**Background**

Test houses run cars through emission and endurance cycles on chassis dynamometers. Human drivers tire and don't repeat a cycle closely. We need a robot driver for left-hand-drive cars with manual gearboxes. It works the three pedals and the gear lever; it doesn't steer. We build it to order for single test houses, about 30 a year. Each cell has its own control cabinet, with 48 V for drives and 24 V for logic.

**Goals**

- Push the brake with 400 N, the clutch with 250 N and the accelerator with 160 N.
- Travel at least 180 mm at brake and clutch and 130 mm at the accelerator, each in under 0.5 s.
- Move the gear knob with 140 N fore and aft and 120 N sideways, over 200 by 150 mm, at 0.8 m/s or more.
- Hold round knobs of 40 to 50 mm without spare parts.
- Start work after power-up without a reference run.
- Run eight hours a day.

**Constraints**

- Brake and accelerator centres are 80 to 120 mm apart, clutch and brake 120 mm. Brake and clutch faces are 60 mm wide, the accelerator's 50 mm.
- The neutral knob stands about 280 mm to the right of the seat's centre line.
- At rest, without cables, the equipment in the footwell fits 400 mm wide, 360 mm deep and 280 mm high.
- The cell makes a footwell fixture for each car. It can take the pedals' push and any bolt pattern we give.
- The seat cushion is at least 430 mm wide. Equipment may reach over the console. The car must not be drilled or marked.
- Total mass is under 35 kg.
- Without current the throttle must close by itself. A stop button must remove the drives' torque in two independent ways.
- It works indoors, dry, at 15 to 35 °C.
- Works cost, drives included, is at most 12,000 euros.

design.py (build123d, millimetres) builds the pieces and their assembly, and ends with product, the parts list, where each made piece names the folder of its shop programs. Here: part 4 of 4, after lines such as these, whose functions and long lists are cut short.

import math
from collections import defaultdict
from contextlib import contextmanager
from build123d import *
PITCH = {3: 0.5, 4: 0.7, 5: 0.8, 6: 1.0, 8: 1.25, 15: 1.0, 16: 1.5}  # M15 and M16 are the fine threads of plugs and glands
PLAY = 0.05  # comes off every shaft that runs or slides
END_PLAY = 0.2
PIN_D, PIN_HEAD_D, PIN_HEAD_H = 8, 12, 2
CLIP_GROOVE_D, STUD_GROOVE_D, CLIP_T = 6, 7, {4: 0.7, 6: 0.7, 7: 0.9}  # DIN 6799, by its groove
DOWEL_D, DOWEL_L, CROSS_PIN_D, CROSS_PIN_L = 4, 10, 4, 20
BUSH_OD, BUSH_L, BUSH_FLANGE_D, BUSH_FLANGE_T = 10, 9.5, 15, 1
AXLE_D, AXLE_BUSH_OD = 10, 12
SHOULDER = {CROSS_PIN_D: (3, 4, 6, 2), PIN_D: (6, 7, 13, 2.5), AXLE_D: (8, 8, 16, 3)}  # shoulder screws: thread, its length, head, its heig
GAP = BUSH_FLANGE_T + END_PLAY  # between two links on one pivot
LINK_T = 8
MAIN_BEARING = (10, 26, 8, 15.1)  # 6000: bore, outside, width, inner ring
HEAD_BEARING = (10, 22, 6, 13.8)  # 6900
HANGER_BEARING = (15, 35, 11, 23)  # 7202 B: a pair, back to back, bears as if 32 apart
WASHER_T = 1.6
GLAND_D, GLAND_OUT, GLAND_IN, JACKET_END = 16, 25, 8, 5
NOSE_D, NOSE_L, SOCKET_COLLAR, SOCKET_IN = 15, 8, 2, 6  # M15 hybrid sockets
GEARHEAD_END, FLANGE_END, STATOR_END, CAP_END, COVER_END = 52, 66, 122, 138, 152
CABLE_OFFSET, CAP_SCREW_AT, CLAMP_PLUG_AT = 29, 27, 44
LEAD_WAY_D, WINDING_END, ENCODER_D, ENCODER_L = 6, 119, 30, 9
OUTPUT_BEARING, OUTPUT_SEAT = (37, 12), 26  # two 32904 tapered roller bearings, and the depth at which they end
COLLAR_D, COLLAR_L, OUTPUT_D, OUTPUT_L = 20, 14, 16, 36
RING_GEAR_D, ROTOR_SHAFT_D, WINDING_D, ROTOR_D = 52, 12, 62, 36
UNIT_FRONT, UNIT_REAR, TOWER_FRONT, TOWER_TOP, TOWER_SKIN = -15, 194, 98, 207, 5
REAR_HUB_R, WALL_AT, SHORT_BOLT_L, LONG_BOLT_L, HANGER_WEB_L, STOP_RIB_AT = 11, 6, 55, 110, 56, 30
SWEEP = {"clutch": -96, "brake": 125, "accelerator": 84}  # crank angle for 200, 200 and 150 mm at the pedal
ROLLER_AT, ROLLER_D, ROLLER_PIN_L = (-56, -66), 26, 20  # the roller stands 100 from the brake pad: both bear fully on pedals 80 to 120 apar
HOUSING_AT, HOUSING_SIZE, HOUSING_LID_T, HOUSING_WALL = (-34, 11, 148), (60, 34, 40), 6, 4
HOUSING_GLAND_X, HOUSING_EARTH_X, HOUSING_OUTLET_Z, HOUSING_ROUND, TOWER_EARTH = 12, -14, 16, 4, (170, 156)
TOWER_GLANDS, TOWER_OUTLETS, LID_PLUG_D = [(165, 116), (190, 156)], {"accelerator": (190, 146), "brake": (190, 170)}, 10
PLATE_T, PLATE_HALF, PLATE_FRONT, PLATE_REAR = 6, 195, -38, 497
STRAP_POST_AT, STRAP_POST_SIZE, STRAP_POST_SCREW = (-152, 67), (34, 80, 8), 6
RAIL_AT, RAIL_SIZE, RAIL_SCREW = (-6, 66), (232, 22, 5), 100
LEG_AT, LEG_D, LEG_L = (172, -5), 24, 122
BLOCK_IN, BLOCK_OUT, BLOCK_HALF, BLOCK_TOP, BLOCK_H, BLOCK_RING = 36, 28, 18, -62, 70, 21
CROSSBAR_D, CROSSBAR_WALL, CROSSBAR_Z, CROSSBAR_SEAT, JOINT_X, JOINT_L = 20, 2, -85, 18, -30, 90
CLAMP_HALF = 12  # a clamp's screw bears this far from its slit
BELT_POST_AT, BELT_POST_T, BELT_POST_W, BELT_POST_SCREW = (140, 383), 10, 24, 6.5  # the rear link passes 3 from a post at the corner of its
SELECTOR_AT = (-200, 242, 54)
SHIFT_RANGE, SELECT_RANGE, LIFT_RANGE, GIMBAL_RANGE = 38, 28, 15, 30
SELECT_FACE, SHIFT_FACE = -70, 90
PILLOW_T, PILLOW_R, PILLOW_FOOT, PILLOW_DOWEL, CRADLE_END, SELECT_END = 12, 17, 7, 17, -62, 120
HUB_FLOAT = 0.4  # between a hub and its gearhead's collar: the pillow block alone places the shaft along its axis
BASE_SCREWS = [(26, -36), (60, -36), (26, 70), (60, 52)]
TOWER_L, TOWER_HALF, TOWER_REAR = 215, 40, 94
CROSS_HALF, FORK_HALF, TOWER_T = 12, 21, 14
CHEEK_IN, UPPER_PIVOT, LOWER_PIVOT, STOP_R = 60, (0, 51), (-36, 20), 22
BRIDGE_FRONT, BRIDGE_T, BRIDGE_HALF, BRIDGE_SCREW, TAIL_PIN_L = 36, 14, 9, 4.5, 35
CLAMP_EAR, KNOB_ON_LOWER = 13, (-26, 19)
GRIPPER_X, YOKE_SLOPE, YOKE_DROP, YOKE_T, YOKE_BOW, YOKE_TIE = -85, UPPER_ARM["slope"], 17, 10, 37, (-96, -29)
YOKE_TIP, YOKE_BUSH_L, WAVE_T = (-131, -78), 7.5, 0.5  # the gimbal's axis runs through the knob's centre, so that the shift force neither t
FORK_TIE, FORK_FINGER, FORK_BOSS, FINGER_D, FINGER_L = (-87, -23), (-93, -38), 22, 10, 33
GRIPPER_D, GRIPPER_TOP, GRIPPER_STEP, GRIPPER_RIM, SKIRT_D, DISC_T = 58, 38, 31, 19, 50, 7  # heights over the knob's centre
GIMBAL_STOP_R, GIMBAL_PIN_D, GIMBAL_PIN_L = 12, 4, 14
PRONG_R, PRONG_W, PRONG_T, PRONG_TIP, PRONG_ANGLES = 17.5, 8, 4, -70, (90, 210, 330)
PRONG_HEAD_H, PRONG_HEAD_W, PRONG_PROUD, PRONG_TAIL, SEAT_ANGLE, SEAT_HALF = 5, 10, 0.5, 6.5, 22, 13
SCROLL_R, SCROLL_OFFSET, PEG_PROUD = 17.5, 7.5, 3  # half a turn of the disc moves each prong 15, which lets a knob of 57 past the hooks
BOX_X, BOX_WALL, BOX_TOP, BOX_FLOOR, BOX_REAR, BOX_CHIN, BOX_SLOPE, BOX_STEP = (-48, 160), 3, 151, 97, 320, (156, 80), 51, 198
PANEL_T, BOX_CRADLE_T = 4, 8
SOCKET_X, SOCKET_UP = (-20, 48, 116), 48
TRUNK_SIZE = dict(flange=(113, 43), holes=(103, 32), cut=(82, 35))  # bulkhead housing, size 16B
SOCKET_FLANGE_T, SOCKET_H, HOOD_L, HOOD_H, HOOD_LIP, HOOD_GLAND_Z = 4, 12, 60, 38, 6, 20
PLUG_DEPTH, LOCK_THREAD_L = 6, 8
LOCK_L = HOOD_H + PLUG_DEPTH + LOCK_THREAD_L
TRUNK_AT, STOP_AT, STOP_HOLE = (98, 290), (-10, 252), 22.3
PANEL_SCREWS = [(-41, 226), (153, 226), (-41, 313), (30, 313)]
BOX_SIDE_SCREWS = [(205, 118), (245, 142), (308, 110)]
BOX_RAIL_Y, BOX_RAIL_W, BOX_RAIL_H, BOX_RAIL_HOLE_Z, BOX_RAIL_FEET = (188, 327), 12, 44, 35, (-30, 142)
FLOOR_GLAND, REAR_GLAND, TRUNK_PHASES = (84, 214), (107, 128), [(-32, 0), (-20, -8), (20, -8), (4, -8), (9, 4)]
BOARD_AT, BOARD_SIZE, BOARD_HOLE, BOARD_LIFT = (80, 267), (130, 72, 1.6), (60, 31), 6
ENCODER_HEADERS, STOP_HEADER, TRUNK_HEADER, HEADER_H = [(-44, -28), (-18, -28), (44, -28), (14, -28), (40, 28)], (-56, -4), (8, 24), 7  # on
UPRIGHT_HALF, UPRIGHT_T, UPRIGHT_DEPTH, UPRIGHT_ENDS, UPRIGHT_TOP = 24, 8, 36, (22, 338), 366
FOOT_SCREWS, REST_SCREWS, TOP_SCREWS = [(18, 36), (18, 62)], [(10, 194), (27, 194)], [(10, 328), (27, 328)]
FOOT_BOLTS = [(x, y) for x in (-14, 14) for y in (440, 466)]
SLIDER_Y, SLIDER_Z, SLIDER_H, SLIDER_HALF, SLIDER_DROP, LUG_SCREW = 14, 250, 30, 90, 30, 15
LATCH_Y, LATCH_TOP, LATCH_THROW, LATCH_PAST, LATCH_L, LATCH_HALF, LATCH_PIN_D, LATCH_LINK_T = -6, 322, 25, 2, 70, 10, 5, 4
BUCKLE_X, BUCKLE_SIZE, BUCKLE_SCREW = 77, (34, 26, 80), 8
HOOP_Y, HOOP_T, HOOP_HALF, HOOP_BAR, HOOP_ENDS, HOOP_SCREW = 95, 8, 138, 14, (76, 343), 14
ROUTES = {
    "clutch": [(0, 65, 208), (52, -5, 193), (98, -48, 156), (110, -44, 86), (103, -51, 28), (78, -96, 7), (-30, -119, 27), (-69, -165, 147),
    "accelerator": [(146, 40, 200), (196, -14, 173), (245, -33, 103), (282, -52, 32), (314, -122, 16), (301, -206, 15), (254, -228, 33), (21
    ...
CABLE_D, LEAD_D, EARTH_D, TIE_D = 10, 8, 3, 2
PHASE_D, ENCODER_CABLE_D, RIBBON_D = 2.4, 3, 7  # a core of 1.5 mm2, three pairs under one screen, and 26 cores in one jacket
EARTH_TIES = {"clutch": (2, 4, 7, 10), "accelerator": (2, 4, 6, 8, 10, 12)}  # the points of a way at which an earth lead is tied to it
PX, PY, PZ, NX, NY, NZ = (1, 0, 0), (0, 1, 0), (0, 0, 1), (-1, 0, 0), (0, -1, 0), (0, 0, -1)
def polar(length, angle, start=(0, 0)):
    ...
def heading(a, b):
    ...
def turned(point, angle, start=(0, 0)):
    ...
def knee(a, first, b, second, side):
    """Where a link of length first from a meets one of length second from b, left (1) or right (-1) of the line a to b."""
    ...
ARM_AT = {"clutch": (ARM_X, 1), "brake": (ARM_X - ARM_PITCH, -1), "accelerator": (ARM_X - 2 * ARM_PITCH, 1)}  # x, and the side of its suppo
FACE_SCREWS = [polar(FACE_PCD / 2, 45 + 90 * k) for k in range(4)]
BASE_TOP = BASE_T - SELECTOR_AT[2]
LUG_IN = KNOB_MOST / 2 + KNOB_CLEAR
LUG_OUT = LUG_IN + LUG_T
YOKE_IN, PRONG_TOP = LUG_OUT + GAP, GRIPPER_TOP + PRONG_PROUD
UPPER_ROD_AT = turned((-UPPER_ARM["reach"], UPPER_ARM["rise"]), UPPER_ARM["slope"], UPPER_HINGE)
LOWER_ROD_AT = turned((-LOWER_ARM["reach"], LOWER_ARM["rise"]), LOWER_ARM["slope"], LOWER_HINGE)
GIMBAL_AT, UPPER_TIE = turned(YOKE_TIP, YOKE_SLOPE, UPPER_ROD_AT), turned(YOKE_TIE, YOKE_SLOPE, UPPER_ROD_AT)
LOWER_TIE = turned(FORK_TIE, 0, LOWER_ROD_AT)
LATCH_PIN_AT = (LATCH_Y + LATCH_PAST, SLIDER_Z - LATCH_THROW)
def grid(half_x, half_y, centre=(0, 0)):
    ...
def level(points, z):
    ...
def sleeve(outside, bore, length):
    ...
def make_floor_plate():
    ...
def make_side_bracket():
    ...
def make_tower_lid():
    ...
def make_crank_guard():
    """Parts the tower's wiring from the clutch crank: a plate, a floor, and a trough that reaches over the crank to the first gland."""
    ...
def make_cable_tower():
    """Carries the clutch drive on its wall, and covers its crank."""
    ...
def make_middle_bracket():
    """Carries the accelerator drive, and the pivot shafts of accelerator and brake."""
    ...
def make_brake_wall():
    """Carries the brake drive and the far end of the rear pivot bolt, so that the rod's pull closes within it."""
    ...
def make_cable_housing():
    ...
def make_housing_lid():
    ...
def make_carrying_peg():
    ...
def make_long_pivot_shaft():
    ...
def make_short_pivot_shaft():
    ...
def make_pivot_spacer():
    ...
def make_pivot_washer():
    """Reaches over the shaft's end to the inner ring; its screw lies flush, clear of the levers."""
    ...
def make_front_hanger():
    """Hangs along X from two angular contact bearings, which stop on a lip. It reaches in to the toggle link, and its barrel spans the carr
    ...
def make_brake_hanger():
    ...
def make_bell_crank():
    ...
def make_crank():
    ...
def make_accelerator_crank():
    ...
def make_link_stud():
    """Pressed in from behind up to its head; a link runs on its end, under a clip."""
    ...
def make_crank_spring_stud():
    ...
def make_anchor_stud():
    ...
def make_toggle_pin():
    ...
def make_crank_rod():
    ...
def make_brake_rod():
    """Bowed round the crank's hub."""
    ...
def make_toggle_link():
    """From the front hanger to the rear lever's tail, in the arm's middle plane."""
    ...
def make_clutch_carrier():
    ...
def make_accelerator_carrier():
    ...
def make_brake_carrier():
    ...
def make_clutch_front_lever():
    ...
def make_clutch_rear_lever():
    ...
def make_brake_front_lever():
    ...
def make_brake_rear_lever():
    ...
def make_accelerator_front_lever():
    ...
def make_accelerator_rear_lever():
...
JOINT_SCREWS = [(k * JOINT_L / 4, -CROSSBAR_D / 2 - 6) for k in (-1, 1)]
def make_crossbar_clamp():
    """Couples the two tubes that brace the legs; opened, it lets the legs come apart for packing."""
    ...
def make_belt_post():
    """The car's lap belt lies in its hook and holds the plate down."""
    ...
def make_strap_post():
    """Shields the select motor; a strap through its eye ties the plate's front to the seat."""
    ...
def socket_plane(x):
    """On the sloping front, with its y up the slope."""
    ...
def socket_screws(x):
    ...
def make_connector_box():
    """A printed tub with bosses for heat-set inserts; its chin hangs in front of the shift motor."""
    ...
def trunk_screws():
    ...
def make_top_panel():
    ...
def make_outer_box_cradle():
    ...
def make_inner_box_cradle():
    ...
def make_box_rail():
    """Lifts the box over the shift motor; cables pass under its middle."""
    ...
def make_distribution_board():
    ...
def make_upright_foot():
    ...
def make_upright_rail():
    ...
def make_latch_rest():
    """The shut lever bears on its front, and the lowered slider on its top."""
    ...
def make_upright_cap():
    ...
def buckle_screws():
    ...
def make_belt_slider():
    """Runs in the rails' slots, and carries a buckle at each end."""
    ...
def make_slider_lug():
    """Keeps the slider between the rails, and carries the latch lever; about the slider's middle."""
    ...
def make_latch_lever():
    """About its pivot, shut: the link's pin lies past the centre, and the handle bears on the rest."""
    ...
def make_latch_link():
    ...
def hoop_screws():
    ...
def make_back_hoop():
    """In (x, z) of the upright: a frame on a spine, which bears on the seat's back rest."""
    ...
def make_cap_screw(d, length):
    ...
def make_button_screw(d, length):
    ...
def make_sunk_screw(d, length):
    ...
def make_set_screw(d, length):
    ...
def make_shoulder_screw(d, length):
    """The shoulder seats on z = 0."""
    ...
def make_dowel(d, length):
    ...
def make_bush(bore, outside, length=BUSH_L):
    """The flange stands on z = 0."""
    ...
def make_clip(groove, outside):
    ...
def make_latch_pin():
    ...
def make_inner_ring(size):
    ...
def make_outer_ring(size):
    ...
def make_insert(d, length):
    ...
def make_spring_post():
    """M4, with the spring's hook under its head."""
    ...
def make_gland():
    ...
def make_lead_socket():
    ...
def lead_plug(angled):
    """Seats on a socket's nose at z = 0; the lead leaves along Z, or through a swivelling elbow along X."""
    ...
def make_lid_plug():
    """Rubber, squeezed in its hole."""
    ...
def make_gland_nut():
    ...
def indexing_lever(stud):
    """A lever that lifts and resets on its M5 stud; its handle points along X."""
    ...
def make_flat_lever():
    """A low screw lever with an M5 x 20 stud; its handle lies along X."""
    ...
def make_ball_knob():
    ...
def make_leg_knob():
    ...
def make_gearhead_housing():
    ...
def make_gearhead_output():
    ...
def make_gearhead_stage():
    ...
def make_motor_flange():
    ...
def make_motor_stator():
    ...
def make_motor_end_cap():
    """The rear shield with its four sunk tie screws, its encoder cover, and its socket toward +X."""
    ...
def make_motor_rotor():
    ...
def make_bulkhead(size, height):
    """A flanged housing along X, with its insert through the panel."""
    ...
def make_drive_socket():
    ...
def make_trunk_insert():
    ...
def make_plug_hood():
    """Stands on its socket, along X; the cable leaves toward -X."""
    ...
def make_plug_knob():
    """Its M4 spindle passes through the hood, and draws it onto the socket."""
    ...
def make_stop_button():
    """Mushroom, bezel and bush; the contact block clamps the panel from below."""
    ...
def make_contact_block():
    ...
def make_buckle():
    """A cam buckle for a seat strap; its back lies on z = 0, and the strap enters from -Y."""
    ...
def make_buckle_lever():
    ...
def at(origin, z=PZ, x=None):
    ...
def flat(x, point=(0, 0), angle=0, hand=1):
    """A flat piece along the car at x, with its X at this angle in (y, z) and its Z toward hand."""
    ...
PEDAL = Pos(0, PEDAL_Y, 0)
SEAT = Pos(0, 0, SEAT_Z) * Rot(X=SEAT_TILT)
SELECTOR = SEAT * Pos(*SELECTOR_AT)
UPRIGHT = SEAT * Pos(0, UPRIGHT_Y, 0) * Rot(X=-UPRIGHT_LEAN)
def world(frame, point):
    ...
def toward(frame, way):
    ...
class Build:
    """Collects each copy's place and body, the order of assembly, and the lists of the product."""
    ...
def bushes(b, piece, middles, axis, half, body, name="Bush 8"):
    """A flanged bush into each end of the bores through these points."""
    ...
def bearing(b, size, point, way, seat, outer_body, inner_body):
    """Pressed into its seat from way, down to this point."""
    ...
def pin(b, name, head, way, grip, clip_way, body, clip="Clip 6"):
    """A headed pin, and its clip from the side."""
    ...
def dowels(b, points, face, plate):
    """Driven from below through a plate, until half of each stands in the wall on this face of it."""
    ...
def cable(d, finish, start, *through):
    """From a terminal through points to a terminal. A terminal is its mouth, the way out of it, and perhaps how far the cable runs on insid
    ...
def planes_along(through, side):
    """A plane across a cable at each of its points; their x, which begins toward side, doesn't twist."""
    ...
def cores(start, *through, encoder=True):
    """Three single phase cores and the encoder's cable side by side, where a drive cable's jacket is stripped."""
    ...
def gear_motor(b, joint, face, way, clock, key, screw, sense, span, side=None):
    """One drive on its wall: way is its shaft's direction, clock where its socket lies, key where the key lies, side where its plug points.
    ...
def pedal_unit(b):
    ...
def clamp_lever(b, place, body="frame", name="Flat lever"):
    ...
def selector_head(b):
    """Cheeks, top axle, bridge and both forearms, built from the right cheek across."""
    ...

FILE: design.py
def hand(b):
    """Yoke with gripper on the upper rod, fork on the lower, and the link that ties them."""
    place, centre, face = Pos(GRIPPER_X, *UPPER_ROD_AT) * Rot(X=YOKE_SLOPE), Vector(GRIPPER_X, *GIMBAL_AT), GRIPPER_X + YOKE_IN + LINK_T
    with b.group("fork", NX, 40):
        fork = b.put("Lower fork", Pos(face, *LOWER_ROD_AT), body="lower forearm")
        tip = Vector(face - LINK_T / 2, *turned(FORK_FINGER, 0, LOWER_ROD_AT))
        b.fit("Fork finger", [tip], NZ, "lower forearm")
        b.fit("Cap screw M4x40", [tip - Vector(0, 0, FINGER_L)], NZ, "lower forearm")
        clamp_lever(b, at((face - FORK_BOSS / 2, LOWER_ROD_AT[0] + CLAMP_EAR, LOWER_ROD_AT[1] + CLAMP_HALF), PZ, PX), "lower forearm")
    with b.group("yoke", NX, 100):
        yoke = b.put("Yoke", place, body="upper forearm")
        for k in (-1, 1):
            b.fit("Short bush 8", [centre + Vector(k * YOKE_IN, 0, 0)], (-k, 0, 0), "upper forearm", press=yoke)
        with b.group("gripper", NY, 70):
            block, top = b.put("Gripper body", Pos(centre), body="gripper"), centre + Vector(0, 0, PRONG_TOP)
            for angle in PRONG_ANGLES:
                with b.group(f"prong at {angle}", (*polar(1, angle), 0), 30):
                    prong = b.put("Prong", Pos(centre) * Rot(Z=angle) * Rot(X=90), body="gripper")
                    b.fit("Dowel 4x8", [top + Vector(*polar(SCROLL_R - SCROLL_OFFSET, angle), -PRONG_HEAD_H)], PZ, "gripper", press=prong)
            b.put("Gripper disc", Pos(top), PZ, 10, "gripper")
            clamp_lever(b, at(top + Vector(0, 0, DISC_T), PZ, PY), "gripper", "Clamp lever")
        for k in (-1, 1):
            (washer,) = b.fit("Wave washer 8", [centre + Vector(k * (YOKE_IN + LINK_T), 0, 0)], (k, 0, 0), "gripper")
            b.fit("Shoulder screw 8x10", [centre + Vector(k * LUG_OUT, 0, 0)], (k, 0, 0), "gripper", 20)
        (dowel,) = b.fit(f"Dowel 4x{GIMBAL_PIN_L}", [centre + Vector(LUG_IN, 0, GIMBAL_STOP_R)], PX, "gripper", 20, press=block)
    b.put("Shoulder screw 4x20", place * Pos(Z=YOKE_PIN_SEAT), Plane(place).z_dir, 28, "upper forearm")
    clamp_lever(b, place * at((0, CLAMP_EAR, CLAMP_HALF), PZ, PX), "upper forearm")
    b.join(fork, "Lower rod-1", "clamp")
    b.join(yoke, "Upper rod-1", "clamp")
    with b.group("tie link", PX, 20):
        piece = b.put("Tie link", flat(face + GAP, UPPER_TIE, heading(UPPER_TIE, LOWER_TIE), -1), body="tie link")
        b.fit("Bush 8", [(face + GAP, *point) for point in (UPPER_TIE, LOWER_TIE)], NX, "tie link", press=piece)
    for point, body in ((UPPER_TIE, "upper forearm"), (LOWER_TIE, "lower forearm")):
        b.fit("Shoulder screw 8x10", [(face, *point)], PX, body, 20)
    b.hinge("tie link", "upper forearm", (face + 5, *UPPER_TIE), PX)
    b.loop("tie link", "lower forearm", (face + 5, *LOWER_TIE), PX)
    b.hinge("gripper", "upper forearm", centre, PX, "gimbal", range=[-GIMBAL_RANGE, GIMBAL_RANGE], holds_by=[washer, yoke])
    for angle in (-GIMBAL_RANGE, GIMBAL_RANGE):
        b.stop("gimbal", angle, dowel, yoke)


def selector(b):
    b.frame, screws, pins, floor = SELECTOR, base_screws(), base_dowels(), -SELECTOR_AT[2]
    links = {"left link": (TOWER_HALF, 0), "right link": (-TOWER_HALF, 0), "rear link": (0, TOWER_REAR)}
    standing = lambda point, way: at(point, way, Vector(PZ).cross(Vector(way)))

    def drive(joint, face, way, clock, key, span, feet, located):
        with b.group(f"{joint} drive", -Vector(way), 45):
            b.put("Drive bracket", standing(face, way))
            gear_motor(b, joint, face, way, clock, key, "Cap screw M5x16", Vector(*map(abs, way)), [-span, span])
        dowels(b, located, BASE_TOP, base)
        b.fit("Sunk screw M6x20", level(feet, floor), NZ)

    def pillow(joint, point, way, journal, feet, located):
        with b.group(f"{joint} pillow block", -Vector(way), 20):
            block = b.put("Pillow block", standing(point, way))
            b.join(bearing(b, 6000, Vector(point) - Vector(way) * MAIN_BEARING[2], way, block, "frame", f"{joint} drive"), journal, "press")
        dowels(b, located, BASE_TOP, base)
        b.fit("Sunk screw M5x16", level(feet, floor), NZ)

    with b.group("selector", PZ, 60):
        base = b.put("Selector base", Pos(Z=floor))
        drive("select", (0, SELECT_FACE, 0), PY, NZ, PZ, SELECT_RANGE, screws[6][:2], pins[:2])
        with b.group("select shaft", PY, 30):
            shaft = b.put("Select shaft", at((0, SELECT_FACE + COLLAR_L + HUB_FLOAT, 0), PY, PZ), body="select drive")
            bushes(b, shaft, [(0, TOWER_REAR, 0)], PX, CROSS_HALF, "select drive")
        pillow("select", (0, SELECT_END, 0), NY, shaft, screws[5][2:], pins[6:])
        with b.group("shift cradle", PZ, 60):
            cradle = b.put("Shift cradle", Location(), body="shift drive")
            bushes(b, cradle, [(k * TOWER_HALF, 0, 0) for k in (-1, 1)], PY, CROSS_HALF, "shift drive")
            (journal,) = b.fit("Dowel 10x22", [(CRADLE_END + 14, 0, 0)], NX, "shift drive", 16, press=cradle)
        drive("shift", (SHIFT_FACE, 0, 0), NX, PY, NZ, SHIFT_RANGE, screws[6][2:], pins[2:4])
        pillow("shift", (CRADLE_END, 0, 0), PX, journal, screws[5][:2], pins[4:6])
        for body, (x, y) in links.items():
            way = PX if y else PY
            b.put("Rear link" if y else "Front link", standing((x, y, 0), NY if y else PX), PZ, 50, body)
            pin(b, "Link pin", Vector(x, y, 0) + Vector(way) * FORK_HALF, way, 2 * FORK_HALF + END_PLAY, PZ, body)
            b.hinge(body, "select drive" if y else "shift drive", (x, y, 0), way)
        with b.group("head", PZ, 40):
            selector_head(b)
            hand(b)
        for body, (x, y) in links.items():
            way = PX if y else NY
            pin(b, "Link pin", Vector(x, y, TOWER_L) + Vector(way) * FORK_HALF, way, 2 * FORK_HALF + END_PLAY, NZ, body)
    b.fit("Cap screw M6x14", level(BASE_SCREWS, BASE_TOP), PZ)
    b.hinge("top axle", "left link", (TOWER_HALF, 0, TOWER_L), PY)
    b.loop("top axle", "right link", (-TOWER_HALF, 0, TOWER_L), PY)
    b.hinge("head", "top axle", (CHEEK_IN + 3, 0, TOWER_L), PX)
    b.hinge("rear cross", "head", (0, BRIDGE_FRONT + 20, TOWER_L), PY)
    for k in (-1, 1):
        b.loop("rear cross", "rear link", (k * (CROSS_HALF - 4), TOWER_REAR, TOWER_L), PX)


def legs(b):
    (x, y), reach = LEG_AT, LEG_AT[0] - BLOCK_IN + CROSSBAR_SEAT
    leg_copies = {}
    for k in (1, -1):
        leg_copies[k] = b.put("Leg", Pos(k * x, y, -PLATE_T), NZ, 20)
        b.fit("Leg knob", [(k * x, y, 0)], PZ, travel=24)
    with b.group("crossbar", NZ, 80):
        joint = b.put("Crossbar clamp", Pos(JOINT_X, y, CROSSBAR_Z))
        for k, name in ((1, "Long crossbar"), (-1, "Short crossbar")):
            b.join(b.put(name, at((k * reach, y, CROSSBAR_Z), (-k, 0, 0)), (k, 0, 0), 50), joint, "clamp")
            place = Pos(k * x, y, BLOCK_TOP) * Rot(Z=90 - 90 * k)
            b.join(b.put("Leg block", place, (k, 0, 0), 30), leg_copies[k], "clamp")
            b.fit("Set screw M5x12", [(k * (reach - CROSSBAR_SEAT / 2), y, CROSSBAR_Z + CROSSBAR_D / 2 + 12)], PZ)
            ear, (along, across) = place * at((BLOCK_EAR, CLAMP_HALF, -BLOCK_RING / 2), PY, PX), JOINT_SCREWS[k > 0]
            top = (JOINT_X + along, y + across, CROSSBAR_Z + CLAMP_HALF)
            if k > 0:
                b.fit("Cap screw M5x20", [ear.position], PY)
                b.fit("Cap screw M5x20", [top], PZ)
            else:
                clamp_lever(b, ear, name="Leg lever")
                clamp_lever(b, at(top, PZ, NY), name="Leg lever")


def box_glands():
    return {"select": ((*FLOOR_GLAND, BOX_FLOOR), NZ), "shift": ((REAR_GLAND[0], BOX_REAR, REAR_GLAND[1]), PY)}


def connector_box(b):
    (left, right), panel, normal = BOX_X, BOX_TOP + PANEL_T, socket_plane(0).z_dir
    up, board = socket_plane(0).y_dir, BOX_FLOOR + BOX_WALL + BOARD_LIFT
    sides = [([(x, *point) for point in BOX_SIDE_SCREWS], way) for x, way in ((left, NX), (right, PX))]
    with b.group("connector box", PZ, 110):
        box = b.put("Connector box", Location())
        for points, way in sides + [([point for x in SOCKET_X for point in socket_screws(x)], normal), (level(PANEL_SCREWS, BOX_TOP), PZ)]:
            b.fit("Insert M4", points, way, press=box)
        b.fit("Insert M3", level(grid(*BOARD_HOLE, BOARD_AT), board), PZ, travel=60, press=box)
        for point, way in box_glands().values():
            b.fit("Gland", [point], way)
            nut = b.copy("Gland nut", at(Vector(point) - Vector(way) * BOX_WALL, -Vector(way)), "frame")
            b.order.append({"put": [nut], "path": [toward(b.frame, move) for move in (Vector(way) * -8, (0, 25 * (way == NZ) - 5 * (way == PY), 0), (0, 0, 60))]})
        b.put("Distribution board", Pos(*BOARD_AT, board), PZ, 60)
        b.fit("Button screw M3x6", level(grid(*BOARD_HOLE, BOARD_AT), board + BOARD_SIZE[2]), PZ, travel=50)
        for x in SOCKET_X:
            b.put("Drive socket", at(socket_plane(x).origin, normal, up), normal, 20)
            b.fit("Cap screw M4x10", [point + normal * SOCKET_FLANGE_T for point in socket_screws(x)], normal)
        with b.group("top panel", PZ, 50):
            b.put("Top panel", Pos(Z=BOX_TOP))
            b.step([b.copy("Trunk socket", Pos(*TRUNK_AT, panel), "frame"), b.copy("Trunk insert", Pos(*TRUNK_AT, panel + 12), "frame")], PZ, 20)
            b.fit("Cap screw M4x8", level(trunk_screws(), panel + SOCKET_FLANGE_T), PZ)
            b.put("Stop button", Pos(*STOP_AT, panel), PZ, 20)
            b.put("Contact block", Pos(*STOP_AT, panel), NZ, 20)
        b.fit("Button screw M4x10", level(PANEL_SCREWS, panel), PZ)
        b.put("Inner box cradle", flat(left - BOX_CRADLE_T), NX, 20)
        b.step([b.copy("Box rail", Pos(Y=y), "frame") for y in BOX_RAIL_Y], PX, 20)
        b.put("Outer box cradle", flat(right), PX, 20)
        for points, way in sides:
            outside = points[0][0] + way[0] * BOX_CRADLE_T
            b.fit("Sunk screw M4x14", [(outside, y, z) for _, y, z in points], way)
            b.fit("Sunk screw M5x16", [(outside, y, BOX_RAIL_HOLE_Z) for y in BOX_RAIL_Y], way)
    b.fit("Sunk screw M5x16", level(plate_screws()[:4], -PLATE_T), NZ)
    for k, x in enumerate(SOCKET_X):
        place = at(socket_plane(x).origin + normal * SOCKET_H, normal, up)
        with b.group(f"plug {k + 1}", normal, 20):
            b.step([b.copy("Plug hood", place, "frame"), b.copy("Plug knob", place * Pos(Z=HOOD_H), "frame")])
            b.fit("Gland", [(place * Pos(-HOOD_L / 2, 0, HOOD_GLAND_Z)).position], -up)


def upright(b):
    b.put("Upright foot", flat(0), PZ)
    b.fit("Sunk screw M5x16", level(FOOT_BOLTS, -PLATE_T), NZ)
    b.frame, outside, link_in = UPRIGHT, UPRIGHT_HALF + UPRIGHT_T, LATCH_HALF + END_PLAY
    pivot, top, back = (LATCH_Y, SLIDER_Z), (LATCH_Y, LATCH_TOP), SLIDER_Y + LINK_T
    b.put("Upright rail", flat(-outside), NX, 20)
    rest = b.put("Latch rest", flat(0), PX, 20)
    b.put("Upright cap", flat(0), PX, 20)
    b.put("Upright rail", flat(UPRIGHT_HALF), PX, 20)
    for k in (-1, 1):
        b.fit("Cap screw M5x16", [(k * outside, *point) for point in FOOT_SCREWS + REST_SCREWS + TOP_SCREWS], (k, 0, 0))
    slider = b.put("Belt slider", at((0, back, SLIDER_Z), NY, PX), PX, 130, "belt slider")
    b.put("Slider lug", flat(0, (0, SLIDER_Z)), NY, 30, "belt slider")
    b.fit("Cap screw M4x14", [(k * LUG_SCREW, SLIDER_Y - 6, SLIDER_Z) for k in (-1, 1)], NY, "belt slider")
    for k in (-1, 1):
        b.step([b.copy(name, at((k * BUCKLE_X, SLIDER_Y, SLIDER_Z), NY, PX), "belt slider") for name in ("Buckle", "Buckle lever")], NY, 20)
    b.fit("Cap screw M4x16", [(x, back, SLIDER_Z + z) for x, z in buckle_screws()], PY, "belt slider")
    lever_copy = b.put("Latch lever", flat(0, pivot), NY, 30, "latch lever")
    b.fit("Dowel 5x20", [(-LATCH_HALF, *pivot)], PX, "latch lever", 22, press=lever_copy)
    for k, x in ((1, link_in), (-1, -link_in - LATCH_LINK_T)):
        b.put("Latch link", flat(x, top, heading(top, LATCH_PIN_AT)), NY, 30, "latch link")
    for point in (top, LATCH_PIN_AT):
        pin(b, "Latch pin", (link_in + LATCH_LINK_T, *point), PX, 2 * (link_in + LATCH_LINK_T) + END_PLAY, NY, "latch link", "Clip 4")
    b.put("Back hoop", at((0, HOOP_Y + HOOP_T, 0), NY, PX), PY, 20)
    b.fit("Sunk screw M5x16", [(x, HOOP_Y + HOOP_T, z) for x, z in hoop_screws()], PY)
    lowered = (LATCH_Y, SLIDER_Z - SLIDER_DROP)
    opened = round((heading(pivot, LATCH_PIN_AT) - heading(lowered, knee(lowered, math.dist(pivot, LATCH_PIN_AT), top, math.dist(top, LATCH_PIN_AT), 1))) % 360, 1)
    b.lists["joints"].append({"name": "belt slider", "type": "slide", "on": "frame", "moves": "belt slider", "at": world(b.frame, (0, SLIDER_Y + LINK_T / 2, SLIDER_Z)), "axis": toward(b.frame, NZ)})
    b.hinge("latch lever", "belt slider", (0, *pivot), NX, "belt latch", range=[0, opened])
    b.hinge("latch link", "frame", (0, *top), PX)
    b.loop("latch link", "latch lever", (0, *LATCH_PIN_AT), PX)
    b.stop("belt latch", 0, lever_copy, rest)
    b.stop("belt latch", opened, slider, rest)


def cable_tie(plane):
    """Round a drive cable through the plane's origin, and the earth lead that lies beside it along the plane's x."""
    start, *between = (plane.from_local_coords(polar((CABLE_D + EARTH_D + TIE_D / 2) / 2, 60 * k, (EARTH_D / 2, 0))) for k in range(6))
    return cable(TIE_D, "black plastic", (start, plane.y_dir), *between, (start, -plane.y_dir))


def earth_lead(b, name, host, side, *end):
    """Runs beside a drive cable from its gland, is tied to it on the way, and leaves it after the last tie."""
    planes = planes_along(host["through"][1:EARTH_TIES[name][-1] + 2], side)
    b.lists["cables"] += [cable_tie(planes[k]) for k in EARTH_TIES[name]]
    start, *beside = (plane.from_local_coords(((CABLE_D + EARTH_D) / 2, 0)) for plane in planes)
    return cable(EARTH_D, "black rubber", (start, planes[0].z_dir), *beside, *end)


def gland_ends(frame, point, way):
    """The terminals of a gland: for the jacket, which ends in it, and for the cores, which go on from there."""
    along = lambda distance: world(frame, Vector(point) + Vector(way) * distance)
    return (along(GLAND_OUT - 5), toward(frame, way), GLAND_OUT - 5 - JACKET_END), (along(-GLAND_IN), toward(frame, -Vector(way)), GLAND_IN + JACKET_END)


def cables(b):
    orange, black, grey = "#e2621e rubber", "black rubber", "grey plastic"
    on_seat, on_pedal = (lambda point, way: (world(SEAT, point), toward(SEAT, way))), (lambda point, way: (world(PEDAL, point), way))
    seat, pedal = (lambda *points: [world(SEAT, point) for point in points]), (lambda *points: [world(PEDAL, point) for point in points])
    normal, up, lid = socket_plane(0).z_dir, socket_plane(0).y_dir, HOUSING_AT[2] + HOUSING_SIZE[2] + HOUSING_LID_T
    hoods = [gland_ends(SEAT, socket_plane(x).origin + normal * (SOCKET_H + HOOD_GLAND_Z) - up * HOOD_L / 2, -up)[0] for x in SOCKET_X]
    glands = {"clutch": gland_ends(PEDAL, (HOUSING_AT[0] + HOUSING_GLAND_X, HOUSING_AT[1], lid), PZ), "accelerator": gland_ends(PEDAL, (*TOWER_GLANDS[0], TOWER_TOP), PZ),
              "brake": gland_ends(PEDAL, (*TOWER_GLANDS[1], TOWER_TOP), PZ), **{axis: gland_ends(SEAT, *seat_of) for axis, seat_of in box_glands().items()}}
    outlets = {arm: (*on_pedal((x, TOWER_FRONT + SOCKET_IN, z), PY), SOCKET_IN) for arm, (x, z) in TOWER_OUTLETS.items()}
    outlets["clutch"] = (*on_pedal(Vector(HOUSING_AT) + (HOUSING_SIZE[0] / 2 - SOCKET_IN, 0, HOUSING_OUTLET_Z), NX), SOCKET_IN)
    header = lambda x, y: on_seat((BOARD_AT[0] + x, BOARD_AT[1] + y, BOX_FLOOR + BOX_WALL + BOARD_LIFT + BOARD_SIZE[2] + HEADER_H), PZ)
    trunk = lambda x, y=0: on_seat((TRUNK_AT[0] + x, TRUNK_AT[1] + y, BOX_TOP + PANEL_T - 12), NZ)
    socket = lambda x, across: on_seat(socket_plane(x + across).origin - normal * 12 + up * 19, -normal)
    stop_x, in_box = STOP_AT[0] + 15, lambda aside: [gland_ends(SEAT, Vector(point) + (aside, 0, 0), way)[1] for point, way in box_glands().values()]
    drives = {arm: cable(CABLE_D, orange, hood, *ROUTES[arm], glands[arm][0]) for arm, hood in zip(ARM_AT, hoods)}
    outside = [
        *drives.values(),
        earth_lead(b, "clutch", drives["clutch"], Vector(-1, 1, -1), *ROUTES["housing earth"], on_pedal((HOUSING_AT[0] + HOUSING_EARTH_X, HOUSING_AT[1], lid + 4), PZ)),
        earth_lead(b, "accelerator", drives["accelerator"], Vector(-1, -1, 1), *ROUTES["tower earth"], on_pedal((*TOWER_EARTH, TOWER_TOP + 4), PZ)),
        *(cable(LEAD_D, orange, b.ends[f"{axis} motor"], *seat(*ROUTES[axis]), glands[axis][0]) for axis in ("select", "shift")),
        *(cable(LEAD_D, black if arm == "brake" else orange, b.ends[f"{arm} outlet"], *pedal(*ROUTES[f"{arm} lead"]), b.ends[f"{arm} motor"]) for arm in ARM_AT),
    ]
    phases = zip([socket(x, 6) for x in SOCKET_X] + in_box(-2), ROUTES["phases"], TRUNK_PHASES)
    encoders = zip([socket(x, -6) for x in SOCKET_X] + in_box(2.5), ROUTES["encoders"], ENCODER_HEADERS)
    inside = [
        *(core for arm in ARM_AT for core in cores(glands[arm][1], *pedal(*ROUTES[f"{arm} cores"]), outlets[arm])),
        *(core for start, way, end in phases for core in cores(start, *seat(*way), trunk(*end), encoder=False)),
        *(cable(ENCODER_CABLE_D, grey, start, *seat(*way), header(*end)) for start, way, end in encoders),
        cable(RIBBON_D, grey, header(*TRUNK_HEADER), trunk(BOARD_AT[0] + TRUNK_HEADER[0] - TRUNK_AT[0], BOARD_AT[1] + TRUNK_HEADER[1] - TRUNK_AT[1])),
        cable(2.5, black, on_seat((stop_x, STOP_AT[1], 130), PX), header(*STOP_HEADER)), cable(2.5, black, on_seat((stop_x, STOP_AT[1] + 8, 136), PX), *seat((44, 286, 130)), trunk(-36, 10)),
    ]
    b.lists["cables"][:0] = outside + inside


def seat_unit(b):
    b.frame = SEAT
    with b.group("seat unit", PY, 100):
        b.put("Seat plate", Location())
        b.put("Cross rail", Pos(*RAIL_AT), PZ, 10)
        b.fit("Sunk screw M4x10", [(RAIL_AT[0] + k * RAIL_SCREW, RAIL_AT[1], RAIL_SIZE[2]) for k in (-1, 1)], PZ)
        legs(b)
        b.step([b.copy("Belt post", flat(k * BELT_POST_AT[0], (BELT_POST_AT[1], 0)), "frame") for k in (-1, 1)], PZ, 10)
        b.fit("Sunk screw M5x16", level(plate_screws()[-4:], -PLATE_T), NZ)
        b.put("Strap post", flat(STRAP_POST_AT[0], (STRAP_POST_AT[1], 0)), PZ, 10)
        b.fit("Sunk screw M4x14", level(strap_post_screws(), -PLATE_T), NZ)
        upright(b)
        selector(b)
        b.frame = SEAT
        connector_box(b)


# ================================================================ materials and names
ALU, HARD_ALU, SHEET_ALU, PIN_STEEL, POM = "aluminium 6061-T6", "aluminium 7075-T6", "aluminium 5052-H32", "alloy steel 42CrMo4", "acetal (POM)"
GOLD, BRONZE, BLACK, GREY, RED, YELLOW = (f"{dye} anodised aluminium" for dye in ("#a88d1c", "#7d735a", "#25262b", "#b4b6b4", "#96233c", "#d9b612"))
SILVER, MOTOR_BLACK = "aluminium", "#25262b paint"
MADE = {
    (ALU, BRONZE): ["Floor plate", "Side bracket", "Cable tower", "Middle bracket", "Cable housing", "Housing lid", "Drive bracket"],
    (ALU, BLACK): ["Brake wall", "Carrying peg", "Pedal shoe", "Selector base", "Pillow block", "Gripper body", "Seat plate", "Leg", "Long crossbar", "Short crossbar", "Box rail", "Upright foot", "Back hoop", "Fork finger",
                   "Strap post"],
    (ALU, GREY): ["Gripper disc", "Leg block", "Crossbar clamp", "Belt post", "Outer box cradle", "Inner box cradle", "Upright rail", "Latch rest", "Upright cap", "Belt slider", "Slider lug"],
    (ALU, SILVER): ["Pivot spacer", "Nose spacer", "Pad bar", "Cross rail"],
    (ALU, RED): ["Latch lever", "Latch link"],
    (ALU, GOLD): ["Head stirrup", "Forearm spacer"],
    (HARD_ALU, GOLD): ["Front hanger", "Brake hanger", "Bell crank", "Crank rod", "Brake rod", "Toggle link", *(f"{arm.capitalize()} {link}" for arm in ARM_AT for link in ("carrier", "front lever", "rear lever")), "Pedal head",
                       "Accelerator finger", "Select shaft", "Shift cradle", "Front link", "Rear link", "Top axle", "Left head cheek", "Right head cheek", "Head bridge", "Rear cross", "Upper forearm",
                       "Lower forearm", "Yoke", "Lower fork", "Tie link"],
    (SHEET_ALU, GREY): ["Tower lid"],
    (SHEET_ALU, YELLOW): ["Top panel"],
    (PIN_STEEL, "nickel"): ["Long pivot shaft", "Short pivot shaft", "Pivot washer", "Toe pin", "Hanger pin", "Head pin", "Link pin", "Forearm axle", "Stop rod", "Link stud", "Toggle pin", "Crank spring stud", "Anchor stud"],
    ("steel C45", "blackened steel"): ["Crank", "Accelerator crank"],
    ("structural steel S355", "blackened steel"): ["Upper rod", "Lower rod"],
    ("spring steel", "steel"): ["Return spring", "Throttle spring"],
    (PIN_STEEL, "blackened steel"): ["Prong"],
    (POM, "#3a3d42 plastic"): ["Nose bumper", "Accelerator roller", "Buffer sleeve"],
    ("rubber NBR", "#4b4e56 rubber"): ["Pedal pad"],
    ("PA12", "#8b9092 plastic"): ["Connector box", "Crank guard"],
    ("FR4", "green"): ["Distribution board"],
}


def thread(male, d, start, end):
    return {"male": male, "d": d, "pitch": PITCH[d], "from": list(start), "to": list(end)}


def unit(name, finish, grams, material="steel", threads=()):
    return {"bought": name, "finish": finish, "material": material, "grams": grams} | ({"threads": list(threads)} if threads else {})


DRIVE = "servo motor 400 W 48 V, 76 mm frame, with multiturn absolute encoder and planetary gearbox 50:1 on tapered roller bearings, 3.2 kN radial"
LEAD = "keyed hybrid {} M15, 3 + 6 poles, 48 V 16 A"
STOP = "emergency stop button 22 mm, two NC contacts, 24 V 3 A"
PLUG, TRUNK, BUCKLE = "hybrid plug hood size 6B with central lock, 48 V 16 A", "trunk socket size 16B with modular insert, 48 V 16 A", "cam buckle for 25 mm strap"
BOUGHT = {
    "Gearhead housing": unit(DRIVE, MOTOR_BLACK, 360, threads=[thread(False, 5, (x, y, 0), (x, y, -10)) for x, y in FACE_SCREWS]),
    "Gearhead output": unit(DRIVE, "steel", 220, threads=[thread(False, 6, (0, 0, OUTPUT_L - END_PLAY), (0, 0, OUTPUT_L - 14))]),
    "Gearhead first stage": unit(DRIVE, "steel", 130), "Gearhead bearing": unit(DRIVE, "steel", 56), "Motor flange": unit(DRIVE, SILVER, 130, "aluminium"),
    "Motor stator": unit(DRIVE, MOTOR_BLACK, 240, "aluminium"), "Motor winding": unit(DRIVE, "copper", 480, "copper"), "Motor rotor": unit(DRIVE, "steel", 260), "Motor bearing": unit(DRIVE, "steel", 21),
    "Motor end cap": unit(DRIVE, SILVER, 140, "aluminium", [thread(True, NOSE_D, (CABLE_OFFSET, 0, -CAP_END), (CABLE_OFFSET, 0, -CAP_END - NOSE_L))]), "Motor encoder": unit(DRIVE, "green plastic", 15, "plastic"),
    **{f"Bearing {size} {ring} ring": {"bought": f"BEARING {size}"} for size in (6000, 6900) for ring in ("inner", "outer")},
    **{f"Bearing 7202 {ring} ring": unit("sealed angular contact ball bearing 7202 B, 15 x 35 x 11, for pairing", "steel", grams) for ring, grams in (("inner", 17), ("outer", 28))},
    **{f"{kind} plug": unit(LEAD.format(f"{kind.lower()} plug"), "nickel", grams, "zinc", [thread(False, NOSE_D, (0, 0, 0), (0, 0, 1 - NOSE_L))]) for kind, grams in (("Straight", 16), ("Angled", 24))},
    "Lead socket": unit(LEAD.format("panel socket"), "nickel", 14, "zinc", [thread(True, GLAND_D, (0, 0, 0), (0, 0, -SOCKET_IN)), thread(True, NOSE_D, (0, 0, SOCKET_COLLAR), (0, 0, SOCKET_COLLAR + NOSE_L))]),
    "Lid plug": unit("rubber blanking plug for a 10 mm hole", "dark grey rubber", 0.5, "rubber"), "Clip 7": {"bought": "DIN6799 7"},
    "Bush 8": unit("flanged polymer plain bearing 8 x 10 x 9.5", "dark grey plastic", 0.6, "plastic"), "Bush 10": unit("flanged polymer plain bearing 10 x 12 x 9.5", "dark grey plastic", 0.7, "plastic"),
    **{f"Shoulder screw {d}x{n}": unit(f"low head shoulder screw {d} x {n}, M{SHOULDER[d][0]}, class 12.9, with locking patch", "steel", round(0.0062 * d * d * (n + 11), 1),
                                       threads=[thread(True, SHOULDER[d][0], (0, 0, 0), (0, 0, -SHOULDER[d][1]))])
       for d, lengths in ((CROSS_PIN_D, (CROSS_PIN_L,)), (PIN_D, (10, ROLLER_PIN_L)), (AXLE_D, (TAIL_PIN_L, SHORT_BOLT_L, LONG_BOLT_L))) for n in lengths},
    "Short bush 8": unit("flanged polymer plain bearing 8 x 10 x 7.5", "dark grey plastic", 0.5, "plastic"), "Wave washer 8": {"bought": "DIN137 M8"}, "Washer M10": {"bought": "ISO7089 M10"},
    "Washer M6": {"bought": "ISO7089 M6"}, "Large washer M6": unit("large washer ISO 7093 M6", "steel", 3), "Clip 6": {"bought": "DIN6799 6"}, "Clip 4": {"bought": "DIN6799 4"},
    "Insert M4": {"bought": "INSERT M4x6"}, "Insert M3": {"bought": "INSERT M3x4"}, "Gland": {"bought": "GLAND M16", "finish": "nickel"},
    "Gland nut": unit("lock nut for cable gland M16 x 1.5", "nickel", 3, "brass", [thread(False, 16, (0, 0, 0), (0, 0, 3))]),
    "Latch pin": unit("clevis pin 5 x 31 with clip groove", "stainless steel", 5),
    "Spring post": unit("anchor post for tension springs, M4", "steel", 3, threads=[thread(True, 4, (0, 0, 0), (0, 0, -4.5))]),
    "Clamp lever": unit("adjustable clamping lever with stud M5 x 16", "#c8321e paint", 22, "zinc", [thread(True, 5, (0, 0, 0), (0, 0, -16))]),
    "Leg lever": unit("adjustable clamping lever with stud M5 x 20", "#b02a22 paint", 22, "zinc", [thread(True, 5, (0, 0, 0), (0, 0, -20))]),
    "Flat lever": unit("flat clamping lever 45 with stud M5 x 20", "#8a2c1c paint", 13, "zinc", [thread(True, 5, (0, 0, 0), (0, 0, -20))]),
    "Ball knob": unit("ball knob 28 with stud M5", "black plastic", 20, "plastic", [thread(True, 5, (0, 0, 0), (0, 0, -6))]),
    "Leg knob": unit("knurled knob 32 with stud M8 x 20", "black plastic", 18, "plastic", [thread(True, 8, (0, 0, 0), (0, 0, -20))]),
    "Drive socket": unit("bulkhead socket size 6B with hybrid insert, 48 V 16 A", "#7e8689 paint", 85, "aluminium", [thread(False, 4, (0, 0, SOCKET_H - PLUG_DEPTH), (0, 0, SOCKET_H - PLUG_DEPTH - LOCK_THREAD_L - 2))]),
    "Plug hood": unit(PLUG, "#8f979a paint", 105, "aluminium", [thread(False, 16, (-HOOD_L / 2, 0, HOOD_GLAND_Z), (4 - HOOD_L / 2, 0, HOOD_GLAND_Z))]),
    "Plug knob": unit(PLUG, "#2b2e36 plastic", 12, "steel", [thread(True, 4, (0, 0, LOCK_THREAD_L + 2 - LOCK_L), (0, 0, -LOCK_L))]),  # a plastic knob on a steel spindle
    "Trunk socket": unit(TRUNK, "#3d4043 paint", 100, "aluminium"), "Trunk insert": unit(TRUNK, "#d8d2bc plastic", 50, "plastic"),
    "Stop button": unit(STOP, "#c02832 plastic", 25, "plastic"), "Contact block": unit(STOP, "black plastic", 25, "plastic"),
    "Buckle": unit(BUCKLE, "#63283a paint", 95, "aluminium", [thread(False, 4, (0, k * BUCKLE_SCREW, 0), (0, k * BUCKLE_SCREW, 10)) for k in (-1, 1)]), "Buckle lever": unit(BUCKLE, "#8a4558 paint", 20, "aluminium"),
}
STANDARDS = {"Cap screw": "ISO4762", "Button screw": "ISO7380", "Sunk screw": "ISO10642", "Set screw": "ISO4026", "Dowel": "ISO2338"}  # screws in metal are set with threadlocker


def pieces(names):
    made = {name: {"folder": name.lower().replace(" ", "_"), "material": material, "finish": finish} for (material, finish), listed in MADE.items() for name in listed}
    return {name: made.get(name) or BOUGHT.get(name) or {"bought": f"{STANDARDS[name.rpartition(' ')[0]]} {name.rpartition(' ')[2]}"} for name in names}


if __name__ == "__main__":
    b = Build()
    pedal_unit(b)
    seat_unit(b)
    cables(b)
    assembly = Compound(children=[
        *b.copies("Floor plate", make_floor_plate()),  # Floor plate
        *b.copies("Middle bracket", make_middle_bracket()),  # Middle bracket
        *b.copies("Long pivot shaft", make_long_pivot_shaft()),  # Long pivot shaft
        *b.copies("Pivot spacer", make_pivot_spacer()),  # Pivot spacer
        *b.copies("Pivot washer", make_pivot_washer()),  # Pivot washer
        *b.copies("Buffer sleeve", make_buffer_sleeve()),  # Buffer sleeve
        *b.copies("Brake carrier", make_brake_carrier()),  # Brake carrier
        *b.copies("Front hanger", make_front_hanger()),  # Front hanger
        *b.copies("Hanger pin", make_hanger_pin()),  # Hanger pin
        *b.copies("Brake hanger", make_brake_hanger()),  # Brake hanger
        *b.copies("Brake rod", make_brake_rod()),  # Brake rod
        *b.copies("Crank", make_crank()),  # Crank
        *b.copies("Accelerator crank", make_accelerator_crank()),  # Accelerator crank
        *b.copies("Link stud", make_link_stud()),  # Link stud
        *b.copies("Toggle pin", make_toggle_pin()),  # Toggle pin
        *b.copies("Crank spring stud", make_crank_spring_stud()),  # Crank spring stud
        *b.copies("Anchor stud", make_anchor_stud()),  # Anchor stud
        *b.copies("Pedal head", make_pedal_head()),  # Pedal head
        *b.copies("Brake front lever", make_brake_front_lever()),  # Brake front lever
        *b.copies("Head pin", make_head_pin()),  # Head pin
        *b.copies("Brake rear lever", make_brake_rear_lever()),  # Brake rear lever
        *b.copies("Toggle link", make_toggle_link()),  # Toggle link
        *b.copies("Nose spacer", make_nose_spacer()),  # Nose spacer
        *b.copies("Nose bumper", make_nose_bumper()),  # Nose bumper
        *b.copies("Pedal shoe", make_pedal_shoe()),  # Pedal shoe
        *b.copies("Pedal pad", make_pedal_pad()),  # Pedal pad
        *b.copies("Pad bar", make_pad_bar()),  # Pad bar
        *b.copies("Head stirrup", make_head_stirrup()),  # Head stirrup
        *b.copies("Toe pin", make_toe_pin()),  # Toe pin
        *b.copies("Return spring", make_return_spring()),  # Return spring
        *b.copies("Throttle spring", make_throttle_spring()),  # Throttle spring
        *b.copies("Brake wall", make_brake_wall()),  # Brake wall
        *b.copies("Accelerator carrier", make_accelerator_carrier()),  # Accelerator carrier
        *b.copies("Bell crank", make_bell_crank()),  # Bell crank
        *b.copies("Crank rod", make_crank_rod()),  # Crank rod
        *b.copies("Accelerator front lever", make_accelerator_front_lever()),  # Accelerator front lever
        *b.copies("Accelerator rear lever", make_accelerator_rear_lever()),  # Accelerator rear lever

        *b.copies("Accelerator finger", make_accelerator_finger()),  # Accelerator finger
        *b.copies("Accelerator roller", make_accelerator_roller()),  # Accelerator roller
        *b.copies("Cable tower", make_cable_tower()),  # Cable tower
        *b.copies("Side bracket", make_side_bracket()),  # Side bracket
        *b.copies("Short pivot shaft", make_short_pivot_shaft()),  # Short pivot shaft
        *b.copies("Clutch carrier", make_clutch_carrier()),  # Clutch carrier
        *b.copies("Clutch front lever", make_clutch_front_lever()),  # Clutch front lever
        *b.copies("Clutch rear lever", make_clutch_rear_lever()),  # Clutch rear lever
        *b.copies("Tower lid", make_tower_lid()),  # Tower lid
        *b.copies("Crank guard", make_crank_guard()),  # Crank guard
        *b.copies("Cable housing", make_cable_housing()),  # Cable housing
        *b.copies("Housing lid", make_housing_lid()),  # Housing lid
        *b.copies("Carrying peg", make_carrying_peg()),  # Carrying peg
        *b.copies("Seat plate", make_seat_plate()),  # Seat plate
        *b.copies("Cross rail", make_cross_rail()),  # Cross rail
        *b.copies("Leg", make_leg()),  # Leg
        *b.copies("Crossbar clamp", make_crossbar_clamp()),  # Crossbar clamp
        *b.copies("Long crossbar", make_long_crossbar()),  # Long crossbar
        *b.copies("Leg block", make_leg_block()),  # Leg block
        *b.copies("Short crossbar", make_short_crossbar()),  # Short crossbar
        *b.copies("Belt post", make_belt_post()),  # Belt post
        *b.copies("Strap post", make_strap_post()),  # Strap post
        *b.copies("Upright foot", make_upright_foot()),  # Upright foot
        *b.copies("Upright rail", make_upright_rail()),  # Upright rail
        *b.copies("Latch rest", make_latch_rest()),  # Latch rest
        *b.copies("Upright cap", make_upright_cap()),  # Upright cap
        *b.copies("Belt slider", make_belt_slider()),  # Belt slider
        *b.copies("Slider lug", make_slider_lug()),  # Slider lug
        *b.copies("Latch lever", make_latch_lever()),  # Latch lever
        *b.copies("Latch link", make_latch_link()),  # Latch link
        *b.copies("Back hoop", make_back_hoop()),  # Back hoop
        *b.copies("Selector base", make_selector_base()),  # Selector base
        *b.copies("Drive bracket", make_drive_bracket()),  # Drive bracket
        *b.copies("Select shaft", make_select_shaft()),  # Select shaft
        *b.copies("Pillow block", make_pillow_block()),  # Pillow block
        *b.copies("Shift cradle", make_shift_cradle()),  # Shift cradle
        *b.copies("Front link", make_front_link()),  # Front link
        *b.copies("Link pin", make_link_pin()),  # Link pin
        *b.copies("Rear link", make_rear_link()),  # Rear link
        *b.copies("Right head cheek", make_right_head_cheek()),  # Right head cheek
        *b.copies("Top axle", make_top_axle()),  # Top axle
        *b.copies("Head bridge", make_head_bridge()),  # Head bridge
        *b.copies("Rear cross", make_rear_cross()),  # Rear cross
        *b.copies("Forearm axle", make_forearm_axle()),  # Forearm axle
        *b.copies("Forearm spacer", make_forearm_spacer()),  # Forearm spacer
        *b.copies("Lower forearm", make_lower_forearm()),  # Lower forearm
        *b.copies("Lower rod", make_lower_rod()),  # Lower rod
        *b.copies("Upper forearm", make_upper_forearm()),  # Upper forearm
        *b.copies("Upper rod", make_upper_rod()),  # Upper rod
        *b.copies("Stop rod", make_stop_rod()),  # Stop rod
        *b.copies("Left head cheek", make_left_head_cheek()),  # Left head cheek
        *b.copies("Lower fork", make_lower_fork()),  # Lower fork
        *b.copies("Fork finger", make_fork_finger()),  # Fork finger
        *b.copies("Yoke", make_yoke()),  # Yoke
        *b.copies("Gripper body", make_gripper_body()),  # Gripper body
        *b.copies("Prong", make_prong()),  # Prong
        *b.copies("Gripper disc", make_gripper_disc()),  # Gripper disc
        *b.copies("Tie link", make_tie_link()),  # Tie link
        *b.copies("Connector box", make_connector_box()),  # Connector box
        *b.copies("Distribution board", make_distribution_board()),  # Distribution board
        *b.copies("Top panel", make_top_panel()),  # Top panel
        *b.copies("Inner box cradle", make_inner_box_cradle()),  # Inner box cradle
        *b.copies("Box rail", make_box_rail()),  # Box rail
        *b.copies("Outer box cradle", make_outer_box_cradle()),  # Outer box cradle
        *b.copies("Ball knob", make_ball_knob()),  # Ball knob
        *b.copies("Bearing 6000 inner ring", make_inner_ring(MAIN_BEARING)),  # Bearing 6000 inner ring
        *b.copies("Bearing 6000 outer ring", make_outer_ring(MAIN_BEARING)),  # Bearing 6000 outer ring
        *b.copies("Bearing 6900 inner ring", make_inner_ring(HEAD_BEARING)),  # Bearing 6900 inner ring
        *b.copies("Bearing 6900 outer ring", make_outer_ring(HEAD_BEARING)),  # Bearing 6900 outer ring
        *b.copies("Bearing 7202 inner ring", make_inner_ring(HANGER_BEARING)),  # Bearing 7202 inner ring
        *b.copies("Bearing 7202 outer ring", make_outer_ring(HANGER_BEARING)),  # Bearing 7202 outer ring
        *b.copies("Buckle", make_buckle()),  # Buckle
        *b.copies("Buckle lever", make_buckle_lever()),  # Buckle lever
        *b.copies("Bush 10", make_bush(AXLE_D, AXLE_BUSH_OD)),  # Bush 10
        *b.copies("Bush 8", make_bush(PIN_D, BUSH_OD)),  # Bush 8
        *b.copies("Button screw M3x6", make_button_screw(3, 6)),  # Button screw M3x6
        *b.copies("Button screw M3x8", make_button_screw(3, 8)),  # Button screw M3x8
        *b.copies("Button screw M4x10", make_button_screw(4, 10)),  # Button screw M4x10
        *b.copies("Button screw M6x10", make_button_screw(6, 10)),  # Button screw M6x10
        *b.copies("Cap screw M3x16", make_cap_screw(3, 16)),  # Cap screw M3x16
        *b.copies("Cap screw M4x10", make_cap_screw(4, 10)),  # Cap screw M4x10
        *b.copies("Cap screw M4x12", make_cap_screw(4, 12)),  # Cap screw M4x12
        *b.copies("Cap screw M4x14", make_cap_screw(4, 14)),  # Cap screw M4x14
        *b.copies("Cap screw M4x16", make_cap_screw(4, 16)),  # Cap screw M4x16
        *b.copies("Cap screw M4x40", make_cap_screw(4, 40)),  # Cap screw M4x40
        *b.copies("Cap screw M4x8", make_cap_screw(4, 8)),  # Cap screw M4x8
        *b.copies("Cap screw M5x16", make_cap_screw(5, 16)),  # Cap screw M5x16
        *b.copies("Cap screw M5x20", make_cap_screw(5, 20)),  # Cap screw M5x20
        *b.copies("Cap screw M5x35", make_cap_screw(5, 35)),  # Cap screw M5x35
        *b.copies("Cap screw M5x40", make_cap_screw(5, 40)),  # Cap screw M5x40
        *b.copies("Cap screw M5x65", make_cap_screw(5, 65)),  # Cap screw M5x65
        *b.copies("Cap screw M6x14", make_cap_screw(6, 14)),  # Cap screw M6x14
        *b.copies("Clamp lever", indexing_lever(16)),  # Clamp lever
        *b.copies("Clip 4", make_clip(4, 9)),  # Clip 4
        *b.copies("Clip 6", make_clip(CLIP_GROOVE_D, 12)),  # Clip 6
        *b.copies("Clip 7", make_clip(STUD_GROOVE_D, 14)),  # Clip 7
        *b.copies("Contact block", make_contact_block()),  # Contact block
        *b.copies("Dowel 10x22", make_dowel(10, 22)),  # Dowel 10x22
        *b.copies("Dowel 4x10", make_dowel(DOWEL_D, DOWEL_L)),  # Dowel 4x10
        *b.copies("Dowel 4x14", make_dowel(GIMBAL_PIN_D, GIMBAL_PIN_L)),  # Dowel 4x14
        *b.copies("Dowel 4x8", make_dowel(DOWEL_D, PRONG_HEAD_H + PEG_PROUD)),  # Dowel 4x8
        *b.copies("Dowel 5x20", make_dowel(5, 20)),  # Dowel 5x20
        *b.copies("Drive socket", make_drive_socket()),  # Drive socket
        *b.copies("Flat lever", make_flat_lever()),  # Flat lever
        *b.copies("Gearhead bearing", sleeve(OUTPUT_BEARING[0], COLLAR_D + PLAY, OUTPUT_BEARING[1])),  # Gearhead bearing
        *b.copies("Gearhead first stage", make_gearhead_stage()),  # Gearhead first stage
        *b.copies("Gearhead housing", make_gearhead_housing()),  # Gearhead housing
        *b.copies("Gearhead output", make_gearhead_output()),  # Gearhead output
        *b.copies("Gland", make_gland()),  # Gland
        *b.copies("Gland nut", make_gland_nut()),  # Gland nut
        *b.copies("Insert M3", make_insert(3, 4)),  # Insert M3
        *b.copies("Insert M4", make_insert(4, 6)),  # Insert M4
        *b.copies("Large washer M6", sleeve(18, 6.4, WASHER_T)),  # Large washer M6
        *b.copies("Latch pin", make_latch_pin()),  # Latch pin
        *b.copies("Lead socket", make_lead_socket()),  # Lead socket
        *b.copies("Angled plug", lead_plug(angled=True)),  # Angled plug
        *b.copies("Straight plug", lead_plug(angled=False)),  # Straight plug
        *b.copies("Lid plug", make_lid_plug()),  # Lid plug
        *b.copies("Leg knob", make_leg_knob()),  # Leg knob
        *b.copies("Leg lever", indexing_lever(20)),  # Leg lever
        *b.copies("Motor bearing", sleeve(28, ROTOR_SHAFT_D, 8)),  # Motor bearing
        *b.copies("Motor encoder", sleeve(ENCODER_D, 6.4, ENCODER_L)),  # Motor encoder
        *b.copies("Motor end cap", make_motor_end_cap()),  # Motor end cap
        *b.copies("Motor flange", make_motor_flange()),  # Motor flange
        *b.copies("Motor rotor", make_motor_rotor()),  # Motor rotor
        *b.copies("Motor stator", make_motor_stator()),  # Motor stator
        *b.copies("Motor winding", sleeve(WINDING_D, ROTOR_D + 1, STATOR_END - FLANGE_END - 6)),  # Motor winding
        *b.copies("Plug hood", make_plug_hood()),  # Plug hood
        *b.copies("Plug knob", make_plug_knob()),  # Plug knob
        *b.copies("Set screw M5x12", make_set_screw(5, 12)),  # Set screw M5x12
        *b.copies("Short bush 8", make_bush(PIN_D, BUSH_OD, YOKE_BUSH_L)),  # Short bush 8
        *b.copies("Shoulder screw 10x110", make_shoulder_screw(10, 110)),  # Shoulder screw 10x110
        *b.copies("Shoulder screw 10x35", make_shoulder_screw(10, 35)),  # Shoulder screw 10x35
        *b.copies("Shoulder screw 10x55", make_shoulder_screw(10, 55)),  # Shoulder screw 10x55
        *b.copies("Shoulder screw 4x20", make_shoulder_screw(CROSS_PIN_D, CROSS_PIN_L)),  # Shoulder screw 4x20
        *b.copies("Shoulder screw 8x10", make_shoulder_screw(8, 10)),  # Shoulder screw 8x10
        *b.copies("Shoulder screw 8x20", make_shoulder_screw(8, 20)),  # Shoulder screw 8x20
        *b.copies("Spring post", make_spring_post()),  # Spring post
        *b.copies("Stop button", make_stop_button()),  # Stop button
        *b.copies("Sunk screw M3x10", make_sunk_screw(3, 10)),  # Sunk screw M3x10
        *b.copies("Sunk screw M3x12", make_sunk_screw(3, 12)),  # Sunk screw M3x12
        *b.copies("Sunk screw M4x10", make_sunk_screw(4, 10)),  # Sunk screw M4x10
        *b.copies("Sunk screw M4x12", make_sunk_screw(4, 12)),  # Sunk screw M4x12
        *b.copies("Sunk screw M4x14", make_sunk_screw(4, 14)),  # Sunk screw M4x14
        *b.copies("Sunk screw M5x16", make_sunk_screw(5, 16)),  # Sunk screw M5x16
        *b.copies("Sunk screw M6x12", make_sunk_screw(6, 12)),  # Sunk screw M6x12
        *b.copies("Sunk screw M6x20", make_sunk_screw(6, 20)),  # Sunk screw M6x20
        *b.copies("Trunk insert", make_trunk_insert()),  # Trunk insert
        *b.copies("Trunk socket", make_bulkhead(TRUNK_SIZE, 18)),  # Trunk socket
        *b.copies("Washer M10", sleeve(20, 10.5, 2)),  # Washer M10
        *b.copies("Washer M6", sleeve(12, 6.4, WASHER_T)),  # Washer M6
        *b.copies("Wave washer 8", sleeve(16, 8.4, WAVE_T)),  # Wave washer 8
    ])
    product = {
        "name": "Robot driver for chassis dynamometers",
        "yearly": 30,
        "pieces": pieces(b.places),
        "bodies": b.bodies,
        **b.lists,
        "order": b.order,
        "tools": [{"on": "Gripper body-1", "at": world(SELECTOR, (GRIPPER_X, *GIMBAL_AT)), "payload_kg": 0}],  # it lifts nothing: its loads are the forces at pedals and lever
        # Rails, all from the cabinet through the trunk socket: five three-phase lines from its fused 48 V servo drivers, 10 A rated and 16 A peak each;
        # 24 V logic, 1 A, fused on the board; 5 V, 0.6 A, from the board's converter for the encoders.
        # Clutch, brake and accelerator: phases by wire from the trunk, and encoder from board headers J1 to J3, to the three drive sockets; then by the
        # orange hybrid cables to glands on the cable housing (clutch) and the tower (brake, accelerator). There the jacket ends, its single cores go on to
        # a panel socket, and a lead with a keyed plug at each end reaches the motor. Every phase is 1.5 mm2 from the trunk to the motor.
        # Select and shift: the same from headers J4 and J5, through the box's floor and rear glands, to a plug on the motor.
        # The encoders are multiturn absolute ones without a battery, so no axis needs a homing run. The drivers limit each pedal's force by the motor's current.
        # The motors have no brakes. Without current, throttle spring and return spring turn the accelerator's gearhead back to its buffer with 5 N m or more;
        # the car's far stronger pedal springs push brake and clutch back.
        # Stop button: one contact drops relay K1 (header J6), which opens the drivers' enable line; the other goes to the cabinet's contactor.
        # The switch on the cell's door is wired in the cabinet, and opens the same two.
        # The thin black leads earth the pedal unit; cable ties hold them to the orange cables.
        "cables": b.lists["cables"],
        "show": [
            {"move": {"clutch": 96}, "seconds": 0.7},
            {"move": {"select": -SELECT_RANGE, "shift": 0}, "seconds": 0.5},
            {"move": {"select": -SELECT_RANGE, "shift": SHIFT_RANGE, "forearm lift": 6, "gimbal": 12}, "seconds": 0.6},
            {"move": {"clutch": 0, "accelerator": 84}, "seconds": 0.9},
            {"move": {"clutch": 96, "accelerator": 0}, "seconds": 0.6},
            {"move": {"select": -SELECT_RANGE, "shift": 0, "forearm lift": 0, "gimbal": 0}, "seconds": 0.4},
            {"move": {"select": SELECT_RANGE, "shift": 0}, "seconds": 0.5},
            {"move": {"select": SELECT_RANGE, "shift": -SHIFT_RANGE, "forearm lift": 6, "gimbal": -12}, "seconds": 0.5},
            {"move": {"brake": SWEEP["brake"]}, "seconds": 0.7},
            {"move": {"select": SELECT_RANGE, "shift": 0, "forearm lift": 0, "gimbal": 0}, "seconds": 0.4},
            {"move": {"select": 0, "shift": 0, "clutch": 0, "brake": 0}, "seconds": 0.7},
        ],
        "stands": False,
        "mounted": ["Floor plate-1", "Seat plate-1"],  # the one is bolted to the test cell's footwell fixture, and the other belted down on its seat cushion
        "spec": {
            "grams": 31000,
            "volts": 48,
            "loads": [{"on": "Pedal pad-1", "newtons": 400, "way": PY}, {"on": "Pedal pad-2", "newtons": 250, "way": PY}, {"on": "Accelerator roller-1", "newtons": 160, "way": PY},
                      {"on": "Gripper body-1", "newtons": 140, "way": toward(SEAT, PY)}, {"on": "Gripper body-1", "newtons": 120, "way": PX}],
        },
    }
